Subject: Thrusters for our inspection vehicles

Hello,

We are a regional water utility. Our crews inspect intakes, tunnels and reservoir walls with small remotely operated vehicles. Too many dives end with weed or fishing line wound round a propeller shaft. We are preparing a tender for a shaftless pump-jet thruster, 200 a year, and would like your proposal.

We need 15 N of static thrust ahead, for dives of up to two hours, and it must also run astern. A loose object 10 mm across should be able to pass straight through the middle. The battery is 14.8 V nominal, 12 V when flat and 16.8 V when full, behind a 20 A fuse and a reversible, sensorless three-phase controller for 30 A. Full throttle should take no more than 215 W at 14.8 V.

The thruster bolts to a flat pad with two of our M4 screws, 50 mm apart along the flow. Without its leads it must stay within 110 mm width, 110 mm height above the pad and 100 mm length, and weigh at most 650 g in air. The leads end in male plugs for our 4 mm bullet sockets, which sit in the dry hull.

The water is at 0 to 25 °C and carries silt and sand. Live parts in the thruster must meet IP68 to IEC 60529, at 10 m for 24 hours. Our own workshop must be able to open it with hand tools and exchange a worn motor.

Bids above €260 each will not be considered. We expect a bidder with a general engineering shop and the usual subcontractors: casting, moulding, sheet metal, machining, 3D printing in several materials, welding, coil winding, coating, and catalogue suppliers.

Kind regards,
Fleet and Inspection Equipment

## Design

**What 15 N asks of the jet**

Static thrust is density × area × jet speed squared. Through a 46 mm bore (1,662 mm²), 3 m/s gives 1,000 × 0.001662 × 9 = 15 N. The ideal jet power is half of 15 N × 3 m/s, or 22 W. With no limit on its current, a full battery pushes harder, an estimated 24 to 29 N, so I size the structure for 31 N either way and 0.6 N·m about the axis.

**Nothing in the middle for weed to hold**

A hub motor with a propeller is the obvious rival. Within the width limit it could have a 90 mm duct and would need only 1.5 m/s, about half the jet power. But its hub fills the middle, where a 10 mm object has to pass, and its shaft collects line. So the blades hang inward from a ring, and the motor surrounds the ring.

A larger ring looks tempting too. At 110 mm outside, the bore could grow to about 61 mm and save some 5 W of ideal jet power. The drag of a drum in a water gap rises with about the fourth power of its diameter. At the same speed, going from 58 to 73 mm multiplies it by 2.5. I estimate 0.07 N·m of ring drag already, so the small ring wins.

A catalogue bearing with a 50 mm bore then fixes the tube: 49.95 mm outside, 46 mm inside, with a 2 mm wall.

**Blades that shed**

Six blades wrap 72° over 21 mm of length, a mean pitch of 105 mm. At 3,000 rpm that is 5.25 m/s, so 3 m/s allows 43% slip. Their leading edges sweep back from the wall to free tips, which leave about 13 mm clear. Each blade carries 31 / 6 = 5.2 N, and its root thickens into the wall.

Blades, tube and collar are one piece of watertight resin. It is printed upright, then its journals and shoulders are turned true.

**Let the housing flood**

A dry housing at 10 m would need two rotating seals of 50 mm, rubbing at 7.9 m/s in silt, and a tight seam. I seal the stator and the rotor separately and let water fill the rest. It also cools the coils.

This costs magnetic gap. From magnet to iron there are 1.8 mm: 0.05 glue, 0.5 rotor cover, 0.55 running gap, 0.6 can wall and 0.1 clearance.

**Torque from 12 mm of iron**

I estimate 0.3 N·m at 3,000 rpm, or 94 W at the rotor. Twelve teeth face fourteen neodymium magnets. With 48 turns a phase, the estimated constants are 300 rpm per volt, 0.032 N·m per ampere and 0.13 Ω between leads.

- Rated current, with 0.01 N·m of iron drag: 0.31 / 0.032 = 9.7 A.
- Voltage needed: 3,000 / 300 + 9.7 × 0.13 = 11.3 V, just under the flat battery's 12 V.
- Peak, at 0.6 N·m: 0.61 / 0.032 = 19 A, just under the fuse.
- Rated copper heat: 9.7² × 0.13 = 12 W.

The field alternates at 7 × 50 = 350 Hz, so the core is 34 sheets of 0.35 mm electrical steel. They are laser cut, as the price leaves no room for a stamping die. Blackening covers the cut edges. Sintered nylon insulators line the slots.

**Two sealed packages**

The wound core sits in a printed resin can, which is filled with epoxy and stays on as its skin. About 3.5 mm of epoxy cover the coils at the open front.

On the rotor, a mild steel back ring carries the magnets' flux, and a nylon comb spaces them. Two keys drive the tube with 0.6 / (2 × 0.025) = 12 N each. The keyways lie under the middle of two magnets, where the ring carries little flux. A cover turned from laminate tube closes all this in. A metal cover would heat up from eddy currents.

**Thrust into the shells**

Two ceramic ball bearings, 46 mm apart, run wet without rusting. Each takes thrust one way against a shoulder in the housing, with 0.3 mm of total end play. Their inner rings are bonded, because a press fit on plastic loosens in cold water.

Round each end of the tube the gap is 0.275 mm, half the running gap. It keeps coarser sand from the bearing seals behind it.

**A housing split along the flow**

A barrel with end caps would spread the bearing seats over separate joints, and the lead outlet on the stator's side could not slide in endways. Two half shells let the finished motor drop in.

A pair of injection moulds at an assumed €16,000 would add €80 to each of the first 200 thrusters. Under a €260 ceiling that rules them out. The shells are sintered in PA12, and the split plane, seats and stator groove are milled. The skin is 1.6 mm, over ribs and flooded chambers with a vent and drains.

Eight M4 screws and two dowels join the shells. The closed groove nips the can by 0.08 mm on diameter.

The foot holds two M4 inserts, 50 mm apart. Thrust acts 50 mm above the pad, so 31 N adds at most 31 × 50 / 50 = 31 N of pull to an insert. The foot is only 14 mm wide, so the peak torque adds about 0.6 / (2 × 0.007) = 43 N to each.

**Three leads, one outlet**

A spout under the can passes each lead through its own grommet, with the joints buried in epoxy. The spout drops into a 10.4 × 9 mm window beside the foot. It stops the stator turning, at 0.6 / 0.042 = 14 N, and the window is large enough for the sleeved plugs.

**Assembly and service**

1. Bond the sheets, fit the insulators and wind the coils. Set the core in its can, join the leads and pot it.
2. Glue back ring, comb and magnets to the impeller, then bond the cover on.
3. Pass the stator over the rotor. The bearings follow, since at 65 mm they are wider than the can's 59.2 mm bore.
4. Lay beads of soft sealant in the seats, feed the leads through the window and lower the motor in. Close the shells.
5. Solder and sleeve the plugs.

For service, the thruster comes off its pad, as the screw heads face down. Eight screws come out, the sealant peels and the motor lifts out with its plugs on.

**Check against the brief**

- 15 N for two hours: to be tested, with the coils' temperature in 25 °C water. On a flat battery I estimate 14 to 16 N, so there is no reserve. If the test shows less than 15 N, the coils need fewer turns, and the currents here must then be worked out again.
- Astern: to be tested. The structure is laid out for 31 N both ways, but the blades are shaped for running ahead.
- 10 mm object: met, about 13 mm.
- Weed and line: to be tested. There is no shaft to wind on, but a blade can still catch them.
- 215 W at 14.8 V: missed by calculation, at 231 W, unless you agree to a limit in the controller, and still to be tested. Torque rises with the square of speed, so without a limit full throttle would settle near 3,830 rpm and 0.49 N·m. That would take 0.50 / 0.032 = 15.6 A, at 3,830 / 300 + 15.6 × 0.13 = 14.8 V, or 231 W. So the controller has to be set to hold the battery current to 14.5 A, less its own error. That makes 14.5 × 14.8 = 214.6 W, and still leaves the 9.7 A for 15 N. If the controller has no such setting, the vehicle has to cap its throttle command at 14.4 / 14.8 = 97%, where the motor takes 14.9 A at 14.4 V, again 214.6 W. This cap rises as the battery runs down and is gone at 14.4 V, since a flat one has no thrust to spare.
- 20 A fuse: to be tested. Holding the battery current to 14.5 A leaves 5.5 A in hand; where only the throttle is capped, 14.9 A leaves 5.1 A. With neither, peak torque leaves just 1 A.
- 30 A controller: met on estimate, with a 19 A peak. Sensorless starting and reversing are to be tested.
- Size: met, at 95 mm wide, 97.5 mm high and 90.5 mm long, against 110, 110 and 100 mm.
- 650 g: met on estimate. The working figure is 500 g, and adding up the pieces gives nearer 560 g.
- M4 pad and 4 mm plugs: met in fit, with inserts 50 mm apart; the reach is open. The plugs are bare and must stay in the dry hull. The free leads are only about 50 to 130 mm long, so they must be lengthened to suit once you tell us the way to your sockets.
- IP68 at 10 m: to be tested on the canned stator and the rotor. The housing itself floods.
- Silt, sand and cold water: to be tested. Fine silt still passes the 0.275 mm gaps, so the bearings' life in it has to be found before release.
- Opening and motor exchange with hand tools: met, once the thruster is off its pad. Bonded bearings and a potted stator mean that the motor is exchanged whole.
- 200 a year: not shown. There is no injection mould or stamping die to pay for, but the hours of printing, winding and potting have to be added up.
- €260: not costed. Printed shells, laser-cut sheets and catalogue bearings serve it; the choice of ceramic for those bearings works against it. All parts and hours must be priced before we bid, and the bearings are the first to change if the sum is over.

design.py (build123d, millimetres) builds the pieces and their assembly, and ends with product, the parts list, where each made piece names the folder of its shop programs. Its other words: bodies: what moves as one, the first standing still; joins: how the copies of a body hold; joints: a tree, each at 0 in the pose drawn; cables: drawn only; order: each copy with the way it comes from, and how far; show: about six seconds of the product at work; stands: false if it is held, hung or bolted down; mounted: what a wall, door or bench holds; part_of: the larger machine; in_place: wound, tied or threaded where it sits; yearly: how many are made in a year; spec: the ratings, loads, sizes and flows of such a product; drives: what moves each axis.

FILE: design.py
"""Hai O-10 shaftless pump-jet thruster: a flooded rim motor round a hubless impeller, in a split printed housing."""
import functools
import math

from build123d import *


# Housing. Water flows along +y; the shells have their origin on the axis, in the split plane.
AXIS_HEIGHT = 50
HULL = [(47.5, 0), (47, 10), (45, 20), (40.8, 30), (32.7, 40), (26.8, 45)]  # radius, distance from the middle
LIP_D, LIP_AT = 50, 44.4
MOUTH_D, MOUTH_AT = 49, 32.3
SEAM_CHAMFER = 0.25
FOOT_LENGTH, FOOT_WIDTH, FOOT_BLEND = 81, 14, 1.5
SCREW_SITES = [(29.3, 35.7), (38.8, 22.8)]  # from the axis, from the middle
SCREW_D, SCREW_LENGTH, SCREW_HOLE = 4, 25, 4.5
HEAD_D, HEAD_HEIGHT, HEAD_POCKET, HEAD_SEAT = 7, 4, 8.6, 8.5
SOCKET_AF, SOCKET_DEPTH = 3, 2.2
WASHER_BORE, WASHER_D, WASHER_THICKNESS = 4.3, 8, 0.5  # ISO 7092
NUT_AF, NUT_BODY, NUT_HEIGHT, NUT_POCKET, NUT_SEAT = 7, 3.2, 5, 7.2, 7
NUT_CROWN_D, NUT_CROWN_RADIUS = 6.6, 0.6
DOWEL_D, DOWEL_LENGTH, DOWEL_SITE = 3, 10, (35, 30)
DOWEL_HOLE, DOWEL_HOLE_DEPTH = 3.05, 6
INSERT_D, INSERT_LENGTH, INSERT_PITCH, INSERT_HOLE_DEPTH = 5, 8, 50, 11  # M4 mounting threads in the sole
LEAD_IN, EDGE = 0.4, 0.3

# Seats in the shells
BEARING_BORE, BEARING_D, BEARING_WIDTH, BEARING_AT = 50, 65, 7, 23  # mates with a 6810 ball bearing
BALL_D, BALLS, BALL_PLAY, RING_WALL, BALL_CAGE_WALL = 4, 24, 0.03, 2.5, 1.2
SEAL_THICKNESS, SEAL_AT, SEAL_PLAY = 0.6, 3, 0.1
SEAT_D, SEAT_WALL, END_PLAY = 65.05, 2, 0.3
SEAT_END = BEARING_AT + (BEARING_WIDTH + END_PLAY) / 2
BED_WIDTH, BED_DEPTH = 3, 0.5  # a groove in each seat for the bead of sealant that beds the outer ring, however the nylon swells
SHOULDER_D, SHOULDER_RELIEF = 61, 1
THROTTLE_D = 50.5  # the gap round the tube's ends is half the motor's running gap, and keeps sand from the bearings' seals

WALL, FLANGE, RIB_ANGLES, RIB_END, GUTTER, CHAMBER_END = 1.6, 3, (62, 118), 28, 6, 32.5
VENT_D, VENTS, DRAINS = 3, [(90, 13)], [(-20, 13), (-77, 0), (-103, 0), (-160, 13)]  # angle above +x, distance behind the middle
WEEP_D, WEEP_START, WEEP_LEVEL = 2.5, (22.5, 31, 27.5), 17  # from each chamber's end into a screw pocket, for an upright axis

# Impeller. Round pieces have their axis along z, which points downstream.
BORE, TUBE_LENGTH, INLET_RADIUS = 46, 63, 1.2
JOURNAL_D, JOURNAL_START = 49.95, 6  # bonded in the 6810's bore; it also centres back ring and cover
WAIST_D, RAMP = 49.6, 1
HUB_D, HUB_END = 54, BEARING_AT - BEARING_WIDTH / 2  # the shoulders for the bearings' inner rings
LAND_LENGTH = 6  # of the collar to which the cover is bonded
BLADES, BLADE_START, BLADE_WRAP = 6, 75, 72
BLADE_FRONT, BLADE_LENGTH, BLADE_CAMBER = -23.5, 21, 0.55
OPEN_CENTRE, TIP_AT = 14, -7
TIP_THICKNESS = 1.5
ROOT_FLARE = [(0.89, 3.2), (0.96, 3.8), (1.02, 5.4)]  # share of the span, thickness
BLADE_LENS = [0, 0.65, 0.9, 1, 1, 0.95, 0.8, 0.55, 0]  # share of the thickness, from nose to tail
KEY_WIDTH, KEY_LENGTH, KEY_HEIGHT, KEY_PLAY = 3, 10, 0.6, 0.2

# Rotor
RING_BORE, RING_D, RING_LENGTH = 50.1, 52.9, 16
POLES, MAGNET_LENGTH, MAGNET_ARC, MAGNET_BORE, MAGNET_D = 14, 12, 21, 53, 57
CAGE_PLAY, GLUE_LINE = 0.2, 0.05
COVER_D, COVER_END_WALL, COVER_MOUTH = 58.1, 1.5, 0.15
COVER_START, COVER_STEP, COVER_BACK = -RING_LENGTH / 2 - LAND_LENGTH, MAGNET_LENGTH / 2 + CAGE_PLAY, RING_LENGTH / 2 + COVER_END_WALL
COVER_BORES = [d + 2 * GLUE_LINE for d in (MAGNET_D, MAGNET_BORE, JOURNAL_D)]

# Stator
SLOTS, STATOR_BORE, YOKE_BORE, STATOR_D = 12, 60.6, 76.8, 81
SHEET, SHEETS = 0.35, 34
STACK = SHEET * SHEETS
TOOTH_WIDTH, SHOE_WIDTH, SHOE_BACK, SHOE_DEPTH, SLOT_RADIUS = 5, 12.6, 31.3, 3, 0.4
NOTCHES, NOTCH_D = 3, 1.6
LINER, LINER_PLAY, FENCE, END_PLATE, END_PLATE_D = 0.8, 0.2, 1.2, 1.3, 79
YOKE_PLAY = 0.35  # behind the liners: warm and damp, the nylon ring outgrows the yoke by 0.3 a side, while the teeth keep it centred
COIL_BUILD, COIL_LENGTH, WIRE_D, ENAMEL = 3.2, 4.3, 1, 0.03  # twelve turns in three layers
COIL_FROM = SHOE_BACK + LINER_PLAY + LINER
LINK_RADIUS, LINK_LEVELS = 38.4, (7.9, 9.1, 10.3)
FIRST_TOOTH = 150

# Stator can. The stack stands on its ledge, so glue lines and thick sheets grow toward the open front, where 3.5 mm of epoxy lie over the coils.
CAN_BORE, CAN_D, CAN_FRONT, CAN_REAR = 59.2, 83.6, 14, 12.5
CAN_WALL, CAN_LINING, LEDGE_BORE, RIB_D = 1.2, 0.6, 79.4, 1.3
SPOUT_X, SPOUT_WIDTH, SPOUT_LENGTH, SPOUT_DEPTH, SPOUT_WALL, SPOUT_CHAMFER = -12.4, 10, 8.6, 42.5, 1, 0.4
SPOUT_FLOOR = SPOUT_DEPTH - CAN_WALL
CAN_PLAY, NIP = 0.2, 0.08  # the closed shells nip the can between their ribs; the running gap floods through the play at its ends
GROOVE_D, GROOVE_FRONT, GROOVE_REAR = CAN_D - NIP, CAN_FRONT + CAN_PLAY, CAN_REAR + CAN_PLAY

# Leads and plugs
LEAD_D, LEAD_BEND, LEAD_RISE = 1.8, 5.5, 22  # a lead climbs from its joint to its run over so many degrees
LEAD_SITES = {"red": (-11.8, -8.3), "black": (-13.5, -11.3), "blue": (-10.1, -11.3)}  # x and y in the spout's floor
LEAD_TRACKS = {"red": 38.8, "black": 39.55, "blue": 37.65}  # radius of the run round the coils, which buries some 20, 60 and 100 mm of jacket
SPLICE_D, SPLICE_BORE, SPLICE_LENGTH, SPLICE_RADIUS, SPLICE_AHEAD = 2.8, 2, 8, 38.8, 13  # each joint lies so many degrees before its coil
SPLICE_LEVEL = -STACK / 2 - END_PLATE - SPLICE_D / 2
GROMMET_D, GROMMET_LENGTH, GROMMET_FLANGE_D, GROMMET_FLANGE, GROMMET_SEAT = 2.8, 2, 3.2, 1, 2.6
PIN_D, PIN_LENGTH, NOSE_D, CUP_D, CUP_LENGTH = 4, 12, 3.4, 4.6, 5  # mates with a 4 mm bullet socket
CUP_WALL, COLLAR = 0.4, 1
LANTERN_D, LANTERN_LENGTH, SLITS, SLIT_WIDTH, SLIT_DEPTH = 4.1, 8, 6, 0.35, 0.45
SLEEVE_WALL, SLEEVE_BORE, SLEEVE_KINK, SLEEVE_SHIFT, SLEEVE_NECK, SLEEVE_TAIL = 0.5, 2, 28, 1.2, 2, 8
PLUG_POSES = {"red": ((-56, -8, -31), -147, 40, 120), "black": ((-86, -12.5, -20.5), -134, 30, 110), "blue": ((-101, -32, -2), -80, 25, 120)}  # place, heading, lean, roll
LEAD_HEADINGS = {"red": 188, "black": 200, "blue": 270}  # of the bend under the spout
LEAD_RUNS = {
    "red": [(-22.5, -10.5, -48.8), (-28, -11, -47.5), (-33, -9.5, -45.5), (-39, -6.5, -43)],
    "black": [(-23, -16, -48.7), (-28, -19.5, -48.3), (-33.5, -20.5, -48.2), (-45, -15, -47), (-61.5, -9, -44), (-71, -9, -37.5)],
    "blue": [(-11.3, -21, -48.7), (-15, -25, -48.5), (-21, -27.5, -48), (-29.5, -28, -47.5), (-42, -25.5, -45), (-52.5, -22.5, -41), (-68.5, -19, -33.5), (-84.5, -17, -25.5), (-93, -18, -20.5)],
}

SCREWS = [(i * x, j * y) for x, y in SCREW_SITES for i in (-1, 1) for j in (-1, 1)]
DOWELS = [(i * DOWEL_SITE[0], i * DOWEL_SITE[1]) for i in (-1, 1)]
INSERTS = [(0, i * INSERT_PITCH / 2) for i in (-1, 1)]
TOOTH_ANGLES = [FIRST_TOOTH + k * 360 / SLOTS for k in range(SLOTS)]
INSULATOR_PLACES = [Pos(0, 0, STACK / 2), Pos(0, 0, -STACK / 2) * Rot(180, 0, 0)]
FIRST_COILS = {"red": 0, "black": 2, "blue": 4}
SPLICE_PLACES = {colour: Rot(0, 0, TOOTH_ANGLES[k] - SPLICE_AHEAD) * Pos(SPLICE_RADIUS, 0, SPLICE_LEVEL) * Rot(-90, 0, 0) for colour, k in FIRST_COILS.items()}
GROMMET_PLACES = {colour: Pos(x, SPOUT_FLOOR, y) * Rot(-90, 0, 0) for colour, (x, y) in LEAD_SITES.items()}
ON_AXIS = Rot(-90, 0, 0)  # lays a round piece along the flow
BALL_CIRCLE = (BEARING_BORE + BEARING_D) / 4
SLEEVE_BEND = Pos(SLEEVE_SHIFT, 0, -CUP_LENGTH - SLEEVE_NECK) * Rot(0, -SLEEVE_KINK, 0)
ON_BASE = (Align.CENTER, Align.CENTER, Align.MIN)
HANGING = (Align.CENTER, Align.CENTER, Align.MAX)


def polar(radius, angle, z=0):
    return Vector(radius * math.cos(math.radians(angle)), radius * math.sin(math.radians(angle)), z)


@functools.cache
def hull():
    """The barrel above the split plane, with the passage and its rounded lips."""
    with BuildPart() as barrel:
        with BuildSketch():
            with BuildLine():
                skin = Spline(*[(r, -y) for r, y in HULL[:0:-1]], *HULL)
                TangentArc(skin @ 1, (LIP_D / 2, LIP_AT), tangent=skin % 1)
                TangentArc(skin @ 0, (LIP_D / 2, -LIP_AT), tangent=-(skin % 0))
                Polyline((LIP_D / 2, LIP_AT), (MOUTH_D / 2, MOUTH_AT), (MOUTH_D / 2, -MOUTH_AT), (LIP_D / 2, -LIP_AT))
            make_face()
        revolve(axis=Axis((0, 0, 0), (0, -1, 0)), revolution_arc=180)
        chamfer(barrel.edges().filter_by(GeomType.BSPLINE).filter_by_position(Axis.Z, -EDGE, EDGE), SEAM_CHAMFER)
    return barrel.part


@functools.cache
def motor_room():
    """What both shells leave free: the throttles round the tube's ends, the bearing seats, the stator groove and the screw holes"""
    half = [(0, MOUTH_AT), (THROTTLE_D / 2, MOUTH_AT), (THROTTLE_D / 2, SEAT_END + SHOULDER_RELIEF), (SHOULDER_D / 2, SEAT_END + SHOULDER_RELIEF),
            (SHOULDER_D / 2, SEAT_END), (SEAT_D / 2, SEAT_END)]
    groove_middle, groove_width = (GROOVE_REAR - GROOVE_FRONT) / 2, GROOVE_FRONT + GROOVE_REAR
    with BuildPart() as room:
        with BuildSketch():
            Polygon(*[(r, -y) for r, y in half], *half[::-1], align=None)
            with Locations((0, groove_middle)):
                Rectangle(GROOVE_D / 2, groove_width, align=(Align.MIN, Align.CENTER))
            with Locations((0, -BEARING_AT), (0, BEARING_AT)):
                Rectangle(BEARING_D / 2 + BED_DEPTH, BED_WIDTH, align=(Align.MIN, Align.CENTER))
        revolve(axis=Axis.Y)
        # Lead-ins along the split plane
        for diameter, middle, width in ((SEAT_D, 0, 2 * SEAT_END), (GROOVE_D, groove_middle, groove_width)):
            with BuildSketch():
                with Locations((0, middle)):
                    Rectangle(diameter + 2 * LEAD_IN, width + 2 * LEAD_IN)
            extrude(amount=2 * LEAD_IN, taper=45, both=True)
        with Locations(*SCREWS):
            Cylinder(SCREW_HOLE / 2, 2 * AXIS_HEIGHT)
    return room.part


@functools.cache
def chambers():
    """The hollow between a shell's skin and its bearing seats. It widens toward the stator groove, from where the powder is blown out"""
    skin = Edge.make_spline([(r, y, 0) for r, y in HULL[:0:-1]] + [(r, -y, 0) for r, y in HULL])
    lining = [skin @ (k / 10) + (skin % (k / 10)).rotate(Axis.Z, -90) * WALL for k in range(11)]
    with BuildPart() as ribs:
        for angle in RIB_ANGLES:
            with Locations(Rot(0, -angle, 0) * Pos(0, GUTTER / 2, 0)):
                Box(AXIS_HEIGHT, RIB_END - GUTTER / 2, WALL, align=(Align.MIN, Align.MIN, Align.CENTER))
        # The flange and the ribs stop at a gutter, which leads air to the crown and water to the keel
        with Locations((0, GUTTER / 2, 0)):
            Box(2 * AXIS_HEIGHT, AXIS_HEIGHT, 2 * FLANGE, align=(Align.CENTER, Align.MIN, Align.CENTER))
        # Solid flanks round the screws and dowels
        with BuildSketch():
            (near_x, near_y), (far_x, far_y) = SCREW_SITES
            boss = HEAD_POCKET / 2 + WALL
            Polygon((far_x - boss / 2, far_y - boss), (AXIS_HEIGHT, far_y - boss), (AXIS_HEIGHT, AXIS_HEIGHT), (near_x - boss, AXIS_HEIGHT),
                    (near_x - boss, near_y - boss / 2), (far_x - boss, far_y - boss / 2), align=None)
            mirror(about=Plane.YZ)
        extrude(amount=AXIS_HEIGHT)
        mirror(about=Plane.XZ)
    with BuildPart() as hollow:
        with BuildSketch():
            with BuildLine():
                edge = Spline(*lining)
                Line(edge @ 1, edge @ 0)
            make_face()
            with Locations((BEARING_D / 2 + SEAT_WALL, 0)):
                Rectangle(AXIS_HEIGHT, 2 * CHAMBER_END, align=(Align.MIN, Align.CENTER), mode=Mode.INTERSECT)
        revolve(axis=Axis((0, 0, 0), (0, -1, 0)), revolution_arc=180)
        add(ribs.part, mode=Mode.SUBTRACT)
    return hollow.part


def outlets(sites, side):
    """The holes by which the chambers flood and drain; side is 1 above the split plane and -1 below it"""
    with BuildPart() as holes:
        for angle, y in sites:
            with Locations(Pos(0, y, 0) * Rot(0, 90 - angle, 0) * Pos(0, 0, CAN_D / 2 + WALL / 2)):
                Cylinder(VENT_D / 2, AXIS_HEIGHT - CAN_D / 2, align=ON_BASE)
        (x, y, z), (screw_x, screw_y) = WEEP_START, SCREW_SITES[0]
        for end in (-1, 1):
            start, run = Vector(x, end * y, side * z), Vector(screw_x - x, end * (screw_y - y), side * (WEEP_LEVEL - z))
            with Locations(Plane(start, z_dir=run)):
                Cylinder(WEEP_D / 2, run.length, align=ON_BASE)
    return holes.part


def make_upper_shell():
    holes = outlets(VENTS, 1)
    with BuildPart() as shell:
        add(hull())
        add(chambers(), mode=Mode.SUBTRACT)
        add(motor_room(), mode=Mode.SUBTRACT)
        with BuildSketch(Plane.XY.offset(NUT_SEAT)):
            with Locations(*SCREWS):
                RegularPolygon(NUT_POCKET / 2, 6, major_radius=False)
        extrude(amount=AXIS_HEIGHT, mode=Mode.SUBTRACT)
        with Locations(*DOWELS):
            Cylinder(DOWEL_HOLE / 2, DOWEL_HOLE_DEPTH, align=ON_BASE, mode=Mode.SUBTRACT)
            Cone(DOWEL_HOLE / 2 + LEAD_IN, DOWEL_HOLE / 2, LEAD_IN, align=ON_BASE, mode=Mode.SUBTRACT)
        add(holes, mode=Mode.SUBTRACT)
    return shell.part


def make_lower_shell():
    holes = outlets(DRAINS, -1)
    window = Pos(SPOUT_X, SPOUT_LENGTH / 2 - CAN_FRONT, -AXIS_HEIGHT)
    with BuildPart() as hollow:
        add(chambers(), rotation=(0, 180, 0))
        with Locations(*[(x, y, -AXIS_HEIGHT) for x, y in INSERTS]):
            Cylinder(INSERT_D, AXIS_HEIGHT - BEARING_D / 2, align=ON_BASE, mode=Mode.SUBTRACT)
        with Locations(window * Pos(0, WALL / 2 + CAN_PLAY / 2, 0)):
            Box(SPOUT_WIDTH + 2 * (CAN_PLAY + WALL), SPOUT_LENGTH + CAN_PLAY + WALL, AXIS_HEIGHT, align=ON_BASE, mode=Mode.SUBTRACT)
    with BuildPart() as shell:
        add(hull(), rotation=(0, 180, 0))
        with BuildSketch(Plane.XY.offset(-AXIS_HEIGHT)):
            Ellipse(FOOT_LENGTH / 2, FOOT_WIDTH / 2, rotation=90)
        extrude(amount=AXIS_HEIGHT - THROTTLE_D / 2)
        fillet(shell.edges(Select.NEW), FOOT_BLEND)
        add(hollow.part, mode=Mode.SUBTRACT)
        add(motor_room(), mode=Mode.SUBTRACT)
        with BuildSketch(Plane.XY.offset(-HEAD_SEAT)):
            with Locations(*SCREWS):
                Circle(HEAD_POCKET / 2)
        extrude(amount=-AXIS_HEIGHT, mode=Mode.SUBTRACT)
        with Locations(*DOWELS):
            Cylinder(DOWEL_HOLE / 2, DOWEL_LENGTH / 2, align=HANGING, mode=Mode.SUBTRACT)
            Cone(DOWEL_HOLE / 2, DOWEL_HOLE / 2 + LEAD_IN, LEAD_IN, align=HANGING, mode=Mode.SUBTRACT)
        # A straight window passes the sleeved plugs, and then keys the stator by its spout
        with Locations(window):
            Box(SPOUT_WIDTH + 2 * CAN_PLAY, SPOUT_LENGTH + 2 * CAN_PLAY, AXIS_HEIGHT, align=ON_BASE, mode=Mode.SUBTRACT)
        with Locations(*[(x, y, -AXIS_HEIGHT) for x, y in INSERTS]):
            Cylinder(INSERT_D / 2, INSERT_HOLE_DEPTH, align=ON_BASE, mode=Mode.SUBTRACT)
            Cone(INSERT_D / 2 + LEAD_IN, INSERT_D / 2, LEAD_IN, align=ON_BASE, mode=Mode.SUBTRACT)
        add(holes, mode=Mode.SUBTRACT)
    return shell.part


def blade_section(camber, facing, thickness):
    """A closed lens round a camber line; facing gives the normal of the surface that it lies in."""
    line = Edge.make_spline(camber, parameters=list(range(len(camber))))
    across = [line.tangent_at(point).cross(facing(point)).normalized() for point in camber]
    edges = []
    for side in (1, -1):
        points = [point + way * (side * thickness * share / 2) for point, way, share in zip(camber, across, BLADE_LENS)]
        edges.append(Edge.make_spline(points, [across[0] * (side * thickness), across[-1] * (-side * thickness / 2)], parameters=list(range(len(camber))), scale=False))
    return Wire(edges)


def blade():
    """A triangular, cambered blade. It fans out from its free tip to a spiral root line on the bore, and flares into the wall."""
    stations = [k / (len(BLADE_LENS) - 1) for k in range(len(BLADE_LENS))]
    root = [polar(BORE / 2, BLADE_START - BLADE_WRAP * u, BLADE_FRONT + BLADE_LENGTH * (u - BLADE_CAMBER * u * (1 - u))) for u in stations]
    apex = polar((OPEN_CENTRE - TIP_THICKNESS) / 2, BLADE_START - BLADE_WRAP, TIP_AT)
    rays = [point - apex for point in root]
    span = (rays[0].normalized() + rays[-1].normalized()).normalized()
    tip, beyond = [blade_section([apex + ray * (reach / ray.dot(span)) for ray in rays], lambda point: span, thickness)
                   for reach, thickness in ((TIP_THICKNESS, TIP_THICKNESS), (BORE * 0.6, ROOT_FLARE[-1][1]))]
    flare = [blade_section([apex + ray * share for ray in rays], lambda point: Vector(point.X, point.Y, 0), thickness) for share, thickness in ROOT_FLARE]
    with BuildPart() as part:
        add(Solid.make_loft([tip, *flare, beyond], ruled=True))
        Cylinder((BORE + WAIST_D) / 4, TUBE_LENGTH, rotation=(0, 0, 180), mode=Mode.INTERSECT)
    return part.part


@functools.cache
def make_impeller():
    half = [(BORE / 2, TUBE_LENGTH / 2), (JOURNAL_D / 2 - EDGE, TUBE_LENGTH / 2), (JOURNAL_D / 2, TUBE_LENGTH / 2 - EDGE), (JOURNAL_D / 2, JOURNAL_START), (WAIST_D / 2, JOURNAL_START - RAMP)]
    vane = blade()
    with BuildPart() as impeller:
        with BuildSketch(Plane.XZ):
            Polygon(*[(r, -z) for r, z in half], *half[::-1], align=None)
            # The collar stops the front bearing on one face, and back ring and magnet cage on the other
            Polygon((WAIST_D / 2, -HUB_END), (HUB_D / 2 - EDGE, -HUB_END), (HUB_D / 2, EDGE - HUB_END), (HUB_D / 2, COVER_START), (MAGNET_D / 2, COVER_START),
                    (MAGNET_D / 2, -RING_LENGTH / 2 - EDGE), (MAGNET_D / 2 - EDGE, -RING_LENGTH / 2), (WAIST_D / 2, -RING_LENGTH / 2), align=None)
        revolve(axis=Axis.Z)
        fillet(impeller.edges().group_by(Axis.Z)[0].sort_by(SortBy.RADIUS)[0], INLET_RADIUS)
        chamfer(impeller.edges().group_by(Axis.Z)[-1].sort_by(SortBy.RADIUS)[0], EDGE)
        # Two drive keys with ramped ends
        with BuildSketch(Plane.XZ):
            top, foot = BEARING_BORE / 2 + KEY_HEIGHT, BEARING_BORE / 2 - KEY_HEIGHT
            Polygon((foot, -KEY_LENGTH / 2), (top, RAMP - KEY_LENGTH / 2), (top, KEY_LENGTH / 2 - RAMP), (foot, KEY_LENGTH / 2), align=None)
            mirror(about=Plane.YZ)
        extrude(amount=KEY_WIDTH / 2, both=True)
        with PolarLocations(0, BLADES):
            add(vane)
    return impeller.part


def ring(bore, outside, width, edge=0):
    """A plain ring standing on z = 0, with its edges broken."""
    with BuildPart() as part:
        Cylinder(outside / 2, width, align=ON_BASE)
        Cylinder(bore / 2, width, align=ON_BASE, mode=Mode.SUBTRACT)
        if edge:
            chamfer(part.edges().filter_by(GeomType.CIRCLE), edge)
    return part.part


@functools.cache
def make_back_ring():
    with BuildPart() as part:
        with Locations((0, 0, -RING_LENGTH / 2)):
            add(ring(RING_BORE, RING_D, RING_LENGTH, EDGE))
        # The keyways lie under the middle of two magnets, where the ring carries no flux
        Box(BEARING_BORE + 2 * (KEY_HEIGHT + KEY_PLAY), KEY_WIDTH + 2 * KEY_PLAY, RING_LENGTH, mode=Mode.SUBTRACT)
    return part.part


def sector(inner, outer, angle):
    """The face of an arc between two diameters, symmetric about +x."""
    with BuildSketch() as face:
        Circle(outer / 2)
        Circle(inner / 2, mode=Mode.SUBTRACT)
        Polygon((0, 0), polar(outer, -angle / 2), polar(outer, angle / 2), align=None, mode=Mode.INTERSECT)
    return face.sketch


@functools.cache
def make_magnet():
    arc = sector(MAGNET_BORE, MAGNET_D, MAGNET_ARC)
    with BuildPart() as magnet:
        extrude(arc, amount=MAGNET_LENGTH / 2, both=True)
    return magnet.part


@functools.cache
def make_magnet_cage():
    """A comb whose fingers space the magnets."""
    window = sector(BEARING_BORE, COVER_D, MAGNET_ARC + math.degrees(4 * CAGE_PLAY / MAGNET_BORE))
    with BuildPart() as cage:
        with Locations((0, 0, -RING_LENGTH / 2)):
            add(ring(RING_D + 2 * CAGE_PLAY, MAGNET_D, (RING_LENGTH + MAGNET_LENGTH) / 2))
        with BuildSketch(Plane.XY.offset(-MAGNET_LENGTH / 2)):
            with PolarLocations(0, POLES):
                add(window)
        extrude(amount=MAGNET_LENGTH, mode=Mode.SUBTRACT)
    return cage.part


def make_rotor_cover():
    """A cup that is pushed over the magnets, full of epoxy, until it stops on the back ring. It is bonded to collar and tube, and its hub stops the rear bearing."""
    over_magnets, over_ring, over_tube = [d / 2 for d in COVER_BORES]
    floor = RING_LENGTH / 2
    with BuildPart() as cover:
        with BuildSketch(Plane.XZ):
            Polygon((over_magnets + COVER_MOUTH, COVER_START), (COVER_D / 2, COVER_START), (COVER_D / 2, COVER_BACK - LEAD_IN), (COVER_D / 2 - LEAD_IN, COVER_BACK), (HUB_D / 2, COVER_BACK),
                    (HUB_D / 2, HUB_END - EDGE), (HUB_D / 2 - EDGE, HUB_END), (over_tube, HUB_END), (over_tube, floor + EDGE), (over_tube + EDGE, floor),
                    (over_ring, floor), (over_ring, COVER_STEP), (over_magnets, COVER_STEP), (over_magnets, COVER_START + LEAD_IN), align=None)
        revolve(axis=Axis.Z)
    return cover.part


def make_bearing_inner():
    with BuildPart() as inner:
        with Locations((0, 0, -BEARING_WIDTH / 2)):
            add(ring(BEARING_BORE, BEARING_BORE + 2 * RING_WALL, BEARING_WIDTH, EDGE))
        Torus(BALL_CIRCLE, BALL_D / 2 + BALL_PLAY, mode=Mode.SUBTRACT)
    return inner.part


def make_bearing_outer():
    """The outer ring with the balls, their cage and both seals."""
    with BuildPart() as outer:
        with Locations((0, 0, -BEARING_WIDTH / 2)):
            add(ring(BEARING_D - 2 * RING_WALL, BEARING_D, BEARING_WIDTH, EDGE))
        with Locations((0, 0, -BALL_D / 4)):
            add(ring(2 * BALL_CIRCLE - BALL_CAGE_WALL, 2 * BALL_CIRCLE + BALL_CAGE_WALL, BALL_D / 2))
        with PolarLocations(BALL_CIRCLE, BALLS, start_angle=180 / BALLS):
            Sphere(BALL_D / 2)
        with Locations(*[(0, 0, side * SEAL_AT - SEAL_THICKNESS / 2) for side in (-1, 1)]):
            add(ring(BEARING_BORE + 2 * (RING_WALL + SEAL_PLAY), BEARING_D - RING_WALL, SEAL_THICKNESS))
    return outer.part


@functools.cache
def iron(grow=0.0, yoke_grow=0.0):
    """The stator's teeth, shoes and yoke, grown by so much into the slots."""
    with BuildSketch() as face:
        Circle(STATOR_D / 2)
        Circle(YOKE_BORE / 2 - yoke_grow, mode=Mode.SUBTRACT)
        with PolarLocations(SHOE_BACK + grow, SLOTS):
            Rectangle((YOKE_BORE + STATOR_D) / 4 - SHOE_BACK - grow, TOOTH_WIDTH + 2 * grow, align=(Align.MIN, Align.CENTER))
            Rectangle(SHOE_DEPTH + grow, SHOE_WIDTH, align=(Align.MAX, Align.CENTER))
        Circle(STATOR_BORE / 2, mode=Mode.SUBTRACT)
    return face.sketch


@functools.cache
def make_lamination():
    shape = iron()
    with BuildPart() as lamination:
        with BuildSketch() as face:
            add(shape)
            fillet([v for v in face.vertices() if math.hypot(v.X, v.Y) < YOKE_BORE / 2 + 0.1], SLOT_RADIUS)
            with PolarLocations(STATOR_D / 2, NOTCHES, start_angle=90):
                Circle(NOTCH_D / 2, mode=Mode.SUBTRACT)
        extrude(amount=SHEET)
    return lamination.part


@functools.cache
def make_slot_insulator():
    """Lines half the depth of each slot and covers one end of the stack, which lies below z = 0."""
    lined, clear = iron(LINER_PLAY + LINER, YOKE_PLAY + LINER), iron(LINER_PLAY, YOKE_PLAY)
    with BuildPart() as insulator:
        with BuildSketch() as plate:
            add(lined)
            Circle(END_PLATE_D / 2, mode=Mode.INTERSECT)
        extrude(amount=END_PLATE)
        with BuildSketch():
            add(plate.sketch)
            add(clear, mode=Mode.SUBTRACT)
        extrude(amount=LINER_PLAY - STACK / 2)
        # A fence on each shoe keeps the end turns out of the bore
        with BuildSketch(Plane.XY.offset(END_PLATE)):
            with PolarLocations(COIL_FROM, SLOTS):
                Rectangle(FENCE, SHOE_WIDTH, align=(Align.MAX, Align.CENTER))
        extrude(amount=COIL_BUILD)
    return insulator.part


@functools.cache
def make_coil():
    """On the tooth that lies along +x."""
    width, length = TOOTH_WIDTH + 2 * (LINER_PLAY + LINER), STACK + 2 * END_PLATE
    with BuildPart() as coil:
        with BuildSketch(Plane.YZ.offset(COIL_FROM)):
            RectangleRounded(width + 2 * COIL_BUILD, length + 2 * COIL_BUILD, COIL_BUILD)
            Rectangle(width, length, mode=Mode.SUBTRACT)
        extrude(amount=COIL_LENGTH)
    return coil.part


def on_coil(tooth, across, level):
    """A point in the outermost turns of a coil."""
    return Vector(COIL_FROM + COIL_LENGTH - WIRE_D, across, level).rotate(Axis.Z, TOOTH_ANGLES[tooth])


def round_yoke(start, end, level):
    """Points of a wire that lies on the end of the yoke, outside the coils."""
    lead = math.copysign(10, end - start)
    steps = max(round(abs(end - start) / 12) - 1, 1)
    return [polar(LINK_RADIUS, start + lead + (end - start - 2 * lead) * k / steps, level) for k in range(steps + 1)]


def lead_track(colour):
    """A lead's way through the potting: from its joint round the front of the coils, and in one bend down to its grommet."""
    radius, (x, level), splice = LEAD_TRACKS[colour], LEAD_SITES[colour], SPLICE_PLACES[colour]
    start, end = TOOTH_ANGLES[FIRST_COILS[colour]] - SPLICE_AHEAD - LEAD_RISE, math.degrees(math.acos((x - LEAD_BEND) / (radius + LEAD_BEND)))
    with BuildLine() as track:
        sleeved = Line(splice.position, (splice * Pos(0, 0, -SPLICE_LENGTH / 4)).position)
        run = ThreePointArc(*[polar(radius, angle, level) for angle in (start, (start + end) / 2, end)])
        Spline(sleeved @ 1, run @ 0, tangents=[sleeved % 1, run % 0])
        bend = TangentArc(run @ 1, (x, polar(radius + LEAD_BEND, end).Y, level), tangent=run % 1)
        Line(bend @ 1, (x, SPOUT_FLOOR, level))
    return track.wire()


def winding_wires():
    """What joins the coils in the order A a b B C c a A B b c C: three tails and six bridges in front, three long links and the star behind."""
    low, middle, _ = LINK_LEVELS
    edge = TOOTH_WIDTH / 2 + LINER + COIL_BUILD - WIRE_D
    link = lambda a, b, level: [on_coil(a, 0, level), *round_yoke(TOOTH_ANGLES[a], TOOTH_ANGLES[b], level), on_coil(b, 0, level)]
    return [
        *[[*[(SPLICE_PLACES[colour] * Pos(0, 0, j * SPLICE_LENGTH / 4)).position for j in (0, 1, 2)], on_coil(k, WIRE_D, -middle)] for colour, k in FIRST_COILS.items()],
        *[[on_coil(k, edge, -low), on_coil(k + 1, -edge, -low)] for k in range(0, SLOTS, 2)],
        *[link(k, k + 5, level) for k, level in zip((1, 3, 5), LINK_LEVELS)],
        link(7, 9, low), link(9, 11, low),
    ]


def wire_along(path, diameter):
    with BuildPart() as wire:
        with BuildSketch(Plane(path @ 0, z_dir=path % 0)):
            Circle(diameter / 2)
        sweep(path=path)
    return wire.part


@functools.cache
def can_room():
    """The inside of the can: a ring with a ledge and three ribs for the stack, and the well of the spout."""
    inner, outer, floor = CAN_BORE / 2 + CAN_LINING, CAN_D / 2 - CAN_WALL, CAN_REAR - CAN_WALL
    with BuildPart() as room:
        with BuildSketch(Plane.XZ):
            Polygon((inner, -CAN_FRONT), (outer + LEAD_IN, -CAN_FRONT), (outer, LEAD_IN - CAN_FRONT), (outer, STACK / 2), (LEDGE_BORE / 2, STACK / 2), (LEDGE_BORE / 2, floor), (inner, floor), align=None)
        revolve(axis=Axis.Z)
        with Locations((0, 0, STACK / 2)):
            with PolarLocations(STATOR_D / 2, NOTCHES, start_angle=90):
                Cylinder(RIB_D / 2, STACK / 2, align=HANGING, mode=Mode.SUBTRACT)
        with Locations((SPOUT_X, SPOUT_FLOOR, -CAN_FRONT)):
            Box(SPOUT_WIDTH - 2 * SPOUT_WALL, SPOUT_FLOOR - COIL_FROM, SPOUT_LENGTH - SPOUT_WALL, align=(Align.CENTER, Align.MAX, Align.MIN))
    return room.part


def make_stator_can():
    """The mould in which the stator is potted, which stays on as its skin. The spout under it carries the leads out."""
    with BuildPart() as can:
        with Locations((SPOUT_X, SPOUT_DEPTH, -CAN_FRONT)):
            Box(SPOUT_WIDTH, SPOUT_DEPTH - COIL_FROM, SPOUT_LENGTH, align=(Align.CENTER, Align.MAX, Align.MIN))
        chamfer(can.faces().sort_by(Axis.Y)[-1].edges().sort_by(Axis.Z)[1:], SPOUT_CHAMFER)
        with BuildSketch(Plane.XZ):
            Polygon((CAN_BORE / 2, -CAN_FRONT), (CAN_D / 2, -CAN_FRONT), (CAN_D / 2, CAN_REAR - LEAD_IN), (CAN_D / 2 - LEAD_IN, CAN_REAR),
                    (CAN_BORE / 2 + LEAD_IN, CAN_REAR), (CAN_BORE / 2, CAN_REAR - LEAD_IN), align=None)
        revolve(axis=Axis.Z)
        add(can_room(), mode=Mode.SUBTRACT)
        with Locations(*GROMMET_PLACES.values()):
            Cylinder(GROMMET_SEAT / 2, CAN_WALL, align=ON_BASE, mode=Mode.SUBTRACT)
    return can.part


def make_stator_potting():
    """Epoxy, poured into the can to its brim under vacuum, round iron, insulators, coils, links, joints and leads."""
    insulator, coil, lined = make_slot_insulator(), make_coil(), iron(LINER_PLAY + LINER, YOKE_PLAY + LINER)
    wires = [*[wire_along(Edge.make_spline(points), WIRE_D + 2 * ENAMEL) for points in winding_wires()], *[wire_along(lead_track(colour), LEAD_D) for colour in LEAD_SITES]]
    with BuildPart() as potting:
        add(can_room())
        with BuildSketch():
            add(lined)
            with PolarLocations(STATOR_D / 2, NOTCHES, start_angle=90):
                Circle(NOTCH_D / 2, mode=Mode.SUBTRACT)
        extrude(amount=STACK / 2, both=True, mode=Mode.SUBTRACT)
        with Locations(*INSULATOR_PLACES):
            add(insulator, mode=Mode.SUBTRACT)
        with PolarLocations(0, SLOTS):
            add(coil, mode=Mode.SUBTRACT)
        with Locations(*SPLICE_PLACES.values()):
            Cylinder(SPLICE_D / 2, SPLICE_LENGTH, mode=Mode.SUBTRACT)
        with Locations(*GROMMET_PLACES.values()):
            Cylinder(GROMMET_FLANGE_D / 2, GROMMET_FLANGE, align=HANGING, mode=Mode.SUBTRACT)
        for wire in wires:
            add(wire, mode=Mode.SUBTRACT)
    return potting.part


def make_splice_sleeve():
    """Shrunk over the lap joint of a lead and a winding's tail."""
    with BuildPart() as sleeve:
        Cylinder(SPLICE_D / 2, SPLICE_LENGTH)
        Cylinder(SPLICE_BORE / 2, SPLICE_LENGTH, mode=Mode.SUBTRACT)
    return sleeve.part


def make_grommet():
    """Seals one lead in the spout's floor; its flange lies inside, in the potting."""
    with BuildPart() as grommet:
        Cylinder(GROMMET_D / 2, GROMMET_LENGTH, align=ON_BASE)
        chamfer(grommet.edges().sort_by(Axis.Z)[-1], EDGE)
        Cylinder(GROMMET_FLANGE_D / 2, GROMMET_FLANGE, align=HANGING)
        Cylinder(LEAD_D / 2, 2 * GROMMET_LENGTH, mode=Mode.SUBTRACT)
    return grommet.part


def make_plug():
    """A 4 mm bullet plug with a lantern spring; the pin points along +z from its collar."""
    with BuildPart() as plug:
        with BuildSketch(Plane.XZ):
            with BuildLine():
                Polyline((NOSE_D / 2, COLLAR), (NOSE_D / 2, 0), (CUP_D / 2, 0), (CUP_D / 2, -CUP_LENGTH), (CUP_D / 2 - CUP_WALL, -CUP_LENGTH),
                         (CUP_D / 2 - CUP_WALL, -COLLAR), (0, -COLLAR), (0, PIN_LENGTH))
                nose = RadiusArc((0, PIN_LENGTH), (NOSE_D / 2, PIN_LENGTH - NOSE_D / 2), NOSE_D / 2)
                neck = Line(nose @ 1, (NOSE_D / 2, COLLAR + LANTERN_LENGTH))
                ThreePointArc(neck @ 1, (LANTERN_D / 2, COLLAR + LANTERN_LENGTH / 2), (NOSE_D / 2, COLLAR))
            make_face()
        revolve(axis=Axis.Z)
        with Locations((0, 0, COLLAR + LANTERN_LENGTH / 2)):
            with PolarLocations(PIN_D / 2, SLITS, start_angle=180 / SLITS):
                Box(2 * SLIT_DEPTH, SLIT_WIDTH, LANTERN_LENGTH - COLLAR, mode=Mode.SUBTRACT)
    return plug.part


def make_sleeve():
    """Shrunk over the plug's solder cup and the lead, which leaves it aslant."""
    with BuildPart() as sleeve:
        for wall, mode in ((SLEEVE_WALL, Mode.ADD), (0, Mode.SUBTRACT)):
            Cylinder(CUP_D / 2 + wall, CUP_LENGTH, align=HANGING, mode=mode)
            with BuildSketch(Plane.XY.offset(-CUP_LENGTH)):
                Circle(CUP_D / 2 + wall)
            with BuildSketch(Plane(SLEEVE_BEND)):
                Circle(SLEEVE_BORE / 2 + wall)
            loft(mode=mode)
            with Locations(SLEEVE_BEND):
                Cylinder(SLEEVE_BORE / 2 + wall, SLEEVE_TAIL, align=HANGING, mode=mode)
    return sleeve.part


def make_screw():
    with BuildPart() as screw:
        Cylinder(HEAD_D / 2, HEAD_HEIGHT, align=ON_BASE)
        chamfer(screw.edges().sort_by(Axis.Z)[-1], LEAD_IN)
        Cylinder(SCREW_D / 2, SCREW_LENGTH, align=HANGING)
        chamfer(screw.edges().sort_by(Axis.Z)[0], LEAD_IN)
        with BuildSketch(Plane.XY.offset(HEAD_HEIGHT)):
            RegularPolygon(SOCKET_AF / 2, 6, major_radius=False)
        extrude(amount=-SOCKET_DEPTH, mode=Mode.SUBTRACT)
    return screw.part


def make_washer():
    with BuildPart() as washer:
        add(ring(WASHER_BORE, WASHER_D, WASHER_THICKNESS))
    return washer.part


def make_nut():
    with BuildPart() as nut:
        with BuildSketch():
            RegularPolygon(NUT_AF / 2, 6, major_radius=False)
        extrude(amount=NUT_BODY)
        Cylinder(NUT_CROWN_D / 2, NUT_HEIGHT, align=ON_BASE)
        fillet(nut.edges().sort_by(Axis.Z)[-1], NUT_CROWN_RADIUS)
        Cylinder(SCREW_D / 2, NUT_HEIGHT, align=ON_BASE, mode=Mode.SUBTRACT)
    return nut.part


def make_dowel():
    with BuildPart() as dowel:
        Cylinder(DOWEL_D / 2, DOWEL_LENGTH, align=ON_BASE)
        chamfer(dowel.edges().filter_by(GeomType.CIRCLE), EDGE)
    return dowel.part


def make_insert():
    with BuildPart() as insert:
        Cylinder(INSERT_D / 2, INSERT_LENGTH, align=HANGING)
        Cylinder(SCREW_D / 2, INSERT_LENGTH, align=HANGING, mode=Mode.SUBTRACT)
    return insert.part

HOUSING = Pos(0, 0, AXIS_HEIGHT)
MOTOR = HOUSING * ON_AXIS
PLUGS = {colour: HOUSING * Pos(at) * Rot(0, 0, heading) * Rot(0, lean, 0) * Rot(0, 0, roll) for colour, (at, heading, lean, roll) in PLUG_POSES.items()}

if __name__ == "__main__":
    lamination, insulator, coil, magnet = make_lamination(), make_slot_insulator(), make_coil(), make_magnet()
    inner, outer, plug, sleeve = make_bearing_inner(), make_bearing_outer(), make_plug(), make_sleeve()
    grommet, splice_sleeve = make_grommet(), make_splice_sleeve()
    screw, washer, nut, dowel, insert = make_screw(), make_washer(), make_nut(), make_dowel(), make_insert()
    assembly = Compound(children=[
        HOUSING * make_lower_shell(),  # Lower shell-1
        HOUSING * make_upper_shell(),  # Upper shell-1
        *[HOUSING * Pos(x, y, -HEAD_SEAT - WASHER_THICKNESS) * Rot(180, 0, 0) * screw for x, y in SCREWS],  # Screw
        *[HOUSING * Pos(x, y, -HEAD_SEAT - WASHER_THICKNESS) * washer for x, y in SCREWS],  # Washer
        *[HOUSING * Pos(x, y, NUT_SEAT) * nut for x, y in SCREWS],  # Lock nut
        *[HOUSING * Pos(x, y, -DOWEL_LENGTH / 2) * dowel for x, y in DOWELS],  # Dowel
        *[HOUSING * Pos(x, y, -AXIS_HEIGHT) * Rot(180, 0, 0) * insert for x, y in INSERTS],  # Insert
        MOTOR * make_stator_can(),  # Stator can-1
        *[MOTOR * place * grommet for place in GROMMET_PLACES.values()],  # Grommet
        *[MOTOR * Pos(0, 0, k * SHEET - STACK / 2) * lamination for k in range(SHEETS)],  # Stator lamination
        *[MOTOR * place * insulator for place in INSULATOR_PLACES],  # Slot insulator
        *[MOTOR * Rot(0, 0, angle) * coil for angle in TOOTH_ANGLES],  # Stator coil
        *[MOTOR * place * splice_sleeve for place in SPLICE_PLACES.values()],  # Splice sleeve
        MOTOR * make_stator_potting(),  # Stator potting-1
        MOTOR * make_impeller(),  # Impeller-1
        MOTOR * make_back_ring(),  # Rotor back ring-1
        MOTOR * make_magnet_cage(),  # Magnet cage-1
        *[MOTOR * Rot(0, 0, k * 360 / POLES) * magnet for k in range(POLES)],  # Rotor magnet
        MOTOR * make_rotor_cover(),  # Rotor cover-1
        *[MOTOR * Pos(0, 0, side * BEARING_AT) * inner for side in (-1, 1)],  # Bearing inner ring
        *[MOTOR * Pos(0, 0, side * BEARING_AT) * outer for side in (-1, 1)],  # Bearing outer ring
        *[place * plug for place in PLUGS.values()],  # Bullet plug
        *[place * sleeve for place in PLUGS.values()],  # Shrink sleeve
    ])


def copies(name, count):
    return [f"{name}-{k + 1}" for k in range(count)]


def way(place, point, direction=None):
    """A point of a cable on the housing, with its direction where that is fixed."""
    at = (place * Pos(point)).position
    if direction is None:
        return ["housing", list(at)]
    return ["housing", list(at), list((place * Pos(Vector(point) + Vector(direction))).position - at)]


def lead(colour):
    up, track = (0, 0, 1), lead_track(colour)
    steps = round(track.length / LEAD_D / 2)
    bend = HOUSING * Pos(*LEAD_SITES[colour], -SPOUT_FLOOR - GROMMET_LENGTH) * Rot(0, 0, LEAD_HEADINGS[colour]) * Pos(LEAD_BEND, 0, 0)
    return {"d": LEAD_D, "finish": LEAD_FINISHES[colour], "through": [
        *[way(MOTOR, track @ (k / steps)) for k in range(steps + 1)],
        *[way(bend * Rot(0, -angle, 0), (-LEAD_BEND, 0, 0), BELOW) for angle in (0, 45, 90)],
        *[way(HOUSING, point) for point in LEAD_RUNS[colour]],
        way(PLUGS[colour] * SLEEVE_BEND, (0, 0, -SLEEVE_TAIL), up), way(PLUGS[colour] * SLEEVE_BEND, (0, 0, -1), up), way(PLUGS[colour], (0, 0, -1.5), up)]}


LEAD_FINISHES = {"red": "#c8323a plastic", "black": "black plastic", "blue": "#2a6590 plastic"}
SHEET_COPIES, COILS, MAGNETS = copies("Stator lamination", SHEETS), copies("Stator coil", SLOTS), copies("Rotor magnet", POLES)
BEARING = "BEARING 6810-2RS, zirconia ceramic with PTFE seals, 50 x 65 x 7"
FRONT, REAR, ABOVE, BELOW = [0, -1, 0], [0, 1, 0], [0, 0, 1], [0, 0, -1]

product = {
    "name": "Hai O-10 shaftless pump-jet thruster",
    "yearly": 200,
    "pieces": {
        # The shells are sintered in nylon powder and dyed red, and the impeller is printed in watertight tough resin, as filament leaves them stepped
        "Lower shell": {"folder": "lower_shell", "material": "PA12", "finish": "#bf1e34 plastic"},
        "Upper shell": {"folder": "upper_shell", "material": "PA12", "finish": "#bf1e34 plastic"},
        "Impeller": {"folder": "impeller", "material": "resin", "finish": "#deded8 plastic"},
        "Rotor back ring": {"folder": "back_ring", "material": "mild steel S235", "finish": "black paint"},  # epoxy primer
        "Magnet cage": {"folder": "magnet_cage", "material": "PA12", "finish": "white plastic"},
        "Rotor cover": {"folder": "rotor_cover", "material": "phenolic laminate", "finish": "#3c4038 plastic"},
        "Stator lamination": {"folder": "lamination", "material": "electrical steel M270-35A", "finish": "blackened steel"},  # sold with a C5 insulating coat on both faces
        "Slot insulator": {"folder": "slot_insulator", "material": "PA12", "finish": "white plastic"},
        "Stator can": {"folder": "stator_can", "material": "resin", "finish": "dark grey plastic"},
        # Wire and resin are bought; the maker winds the one and pours the other into the can, and a coil's turns are drawn as one solid
        "Stator coil": {"bought": "enamelled copper wire 1.0 mm, class 180, motor winding of 12 turns", "material": "copper", "finish": "copper", "grams": 4.5},
        "Stator potting": {"bought": "epoxy potting resin, heat conducting", "material": "epoxy resin", "finish": "black plastic", "grams": 35},
        "Splice sleeve": {"bought": "adhesive-lined heat-shrink sleeve 3 mm, 3:1, polyolefin", "material": "polyolefin", "finish": "black rubber", "grams": 0.03},
        "Grommet": {"bought": "flanged sleeve grommet for one lead, 1.5 x 2.8 x 3", "material": "rubber EPDM", "finish": "black rubber", "grams": 0.02},
        "Rotor magnet": {"bought": "neodymium arc magnet N42, 12 x 10 x 2, nickel plated", "material": "neodymium", "finish": "nickel", "grams": 1.8},
        # Ivory ceramic; the balls, their cage and the seals are drawn with the outer ring
        "Bearing inner ring": {"bought": BEARING, "material": "ceramic", "finish": "#f2eee2 plastic", "grams": 15},
        "Bearing outer ring": {"bought": BEARING, "material": "ceramic", "finish": "#f2eee2 plastic", "grams": 25},
        "Washer": {"bought": "small washer ISO 7092, 4.3 x 8 x 0.5", "material": "stainless steel 316", "finish": "stainless steel", "grams": 0.15},
        "Screw": {"bought": "ISO4762 M4x25", "material": "stainless steel 316", "finish": "stainless steel"},
        "Lock nut": {"bought": "ISO10511 M4", "material": "stainless steel 316", "finish": "stainless steel"},
        "Dowel": {"bought": "ISO2338 3x10", "material": "stainless steel 316", "finish": "stainless steel"},
        "Insert": {"bought": "INSERT M4x8", "material": "stainless steel 316", "finish": "stainless steel"},  # heat-set
        "Bullet plug": {"bought": "bullet plug 4 mm, male, 30 A, plated brass", "material": "brass", "finish": "nickel", "grams": 1.5},
        "Shrink sleeve": {"bought": "heat-shrink sleeve 6 mm, 3:1, polyolefin", "material": "polyolefin", "finish": "black rubber", "grams": 0.1},
    },
    "bodies": {
        "housing": ["Lower shell-1", "Upper shell-1"],
        "rotor": ["Impeller-1", "Rotor back ring-1", "Magnet cage-1", "Rotor cover-1", *MAGNETS, *copies("Bearing inner ring", 2)],
    },
    "joins": [
        *[[name, "Lower shell-1", "glue"] for name in copies("Dowel", 2)],
        *[[name, "Lower shell-1", "press"] for name in copies("Insert", 2)],
        *[[name, "Stator can-1", "press"] for name in copies("Grommet", 3)],
        *[[a, b, "glue"] for a, b in zip(SHEET_COPIES, SHEET_COPIES[1:])],
        ["Slot insulator-1", SHEET_COPIES[-1], "glue"], ["Slot insulator-2", SHEET_COPIES[0], "glue"],
        *[["Stator potting-1", name, "glue"] for name in ["Stator can-1", *SHEET_COPIES, *COILS, *copies("Slot insulator", 2), *copies("Splice sleeve", 3)]],
        ["Rotor back ring-1", "Impeller-1", "glue"], ["Magnet cage-1", "Rotor back ring-1", "glue"],
        *[[name, "Rotor back ring-1", "glue"] for name in MAGNETS],
        *[["Rotor cover-1", name, "glue"] for name in ["Impeller-1", "Rotor back ring-1", "Magnet cage-1", *MAGNETS]],
        *[[name, "Impeller-1", "glue"] for name in copies("Bearing inner ring", 2)],  # toughened epoxy, which holds when the tube shrinks in cold water
        *[[name, shell, "glue"] for name in copies("Bearing outer ring", 2) for shell in ("Lower shell-1", "Upper shell-1")],  # soft polyurethane sealant, which peels for service
        *[[a, b, "press"] for a, b in zip(copies("Shrink sleeve", 3), copies("Bullet plug", 3))],  # shrunk on by heat, over the lead's soldered joint
    ],
    "joints": [{"name": "impeller", "type": "hinge", "on": "housing", "moves": "rotor", "at": [0, 0, AXIS_HEIGHT], "axis": REAR}],
    # Direct drive: 48 turns a phase link 2.8 mWb, which gives 300 rpm a volt and 0.032 N m an ampere, with 0.13 ohm and 85 uH between leads.
    # It is rated under water at 3000 rpm and 15 N of thrust. The torques are those at the impeller, after 0.01 N m of iron drag.
    # Full throttle at 16.8 V gives 3800 to 4200 rpm, as the controller is timed, and 24 to 29 N from 15 to 19 A.
    "drives": [{"joint": "impeller", "by": ["Stator coil-1", "Rotor magnet-1"], "rated": 0.3, "peak": 0.6, "speed": 18000, "brake": False}],
    # Supply: one three-phase rail, 12 to 16.8 V, 9.7 A rated and 19 A peak, from the vehicle's sensorless 30 A controller,
    # which lies with the battery, the 20 A fuse and the main switch in the dry hull. The switch and a lost signal cut the drive.
    # Motor: red plug and 18 AWG lead to coils 1, 2, 7, 8; black to coils 3, 4, 9, 10; blue to coils 5, 6, 11, 12;
    # coils 8, 10 and 12 meet in the star point. There is no brake, encoder, sensor or fan.
    "cables": [
        *[lead(colour) for colour in PLUGS],
        *[{"d": WIRE_D, "finish": "copper", "through": [way(MOTOR, point) for point in points]} for points in winding_wires()],
    ],
    "order": [
        {"put": ["Lower shell-1"]},
        {"put": copies("Insert", 2), "from": BELOW, "travel": 15},
        {"put": copies("Dowel", 2), "from": ABOVE, "travel": 15},
        {"group": "core", "steps": [
            {"put": SHEET_COPIES[:1]},
            *[{"put": [name], "from": REAR, "travel": 10} for name in SHEET_COPIES[1:]],
            {"put": ["Slot insulator-1"], "from": REAR, "travel": 15},
            {"put": ["Slot insulator-2"], "from": FRONT, "travel": 15},
            {"put": COILS, "in_place": "wound"},
        ]},
        {"group": "stator", "steps": [
            {"put": ["Stator can-1"]},
            *[{"put": [name], "path": [[0, 0, GROMMET_LENGTH + 1], [0, -15, 0]]} for name in copies("Grommet", 3)],
            {"put": ["@core"], "from": FRONT, "travel": 30},
            {"put": copies("Splice sleeve", 3), "from": FRONT, "travel": 15},  # the leads are drawn in through their grommets, soldered, sleeved and laid down
            {"put": ["Stator potting-1"], "in_place": "poured"},
        ]},
        {"group": "rotor", "steps": [
            {"put": ["Impeller-1"]},
            {"put": ["Rotor back ring-1"], "from": REAR, "travel": 45},
            {"put": ["Magnet cage-1"], "from": REAR, "travel": 45},
            {"put": MAGNETS, "from": REAR, "travel": 45},
            {"put": ["Rotor cover-1"], "from": REAR, "travel": 50},
        ]},
        {"group": "motor", "steps": [
            {"put": ["@rotor"]},
            {"put": ["@stator"], "from": FRONT, "travel": 50},
            {"put": ["Bearing inner ring-1", "Bearing outer ring-1"], "from": FRONT, "travel": 25},
            {"put": ["Bearing inner ring-2", "Bearing outer ring-2"], "from": REAR, "travel": 25},
        ]},
        {"put": ["@motor"], "from": ABOVE, "travel": 55},  # the leads hang straight down from the spout, through the window; with their plugs on they pass it too
        {"put": ["Upper shell-1"], "from": ABOVE, "travel": 50},
        {"put": copies("Lock nut", len(SCREWS)), "from": ABOVE, "travel": 30},
        {"put": copies("Washer", len(SCREWS)), "from": BELOW, "travel": 30},
        {"put": copies("Screw", len(SCREWS)), "from": BELOW, "travel": 50},
        {"put": copies("Bullet plug", 3), "from": ABOVE, "travel": 20},
        *[{"put": [name], "from": way(place, (0, 0, 0), (0, 0, -1))[2], "travel": 10} for name, place in zip(copies("Shrink sleeve", 3), PLUGS.values())],
    ],
    "show": [
        {"move": {"impeller": 360}, "seconds": 1.5},
        {"move": {"impeller": 2160}, "seconds": 3, "steady": True},
        {"move": {"impeller": 1440}, "seconds": 2},
    ],
    "stands": False,
    "mounted": ["Lower shell-1"],  # by two M4 screws of the vehicle, in the sole's inserts
    "part_of": "boat or underwater vehicle",
    "spec": {
        "size": [None, 90.5, 97.5],
        "grams": 500,
        "volts": 14.8, "watts": 215,  # at full throttle
        "ip": 68,  # of the canned stator and rotor; the housing floods, and the bare plugs belong in the dry hull
        "mates": [["Insert-1", "M4"], ["Insert-2", "M4"]],
        "loads": [*[{"on": "Impeller-1", "newtons": 31, "way": side} for side in (FRONT, REAR)], {"joint": "impeller", "newton_metres": 0.6}],
        "flows": [{"of": "water", "bar": 0.1, "in": [0, -MOUTH_AT - 8, AXIS_HEIGHT], "out": [0, MOUTH_AT + 8, AXIS_HEIGHT], "bore": OPEN_CENTRE - 2}],
    },
}
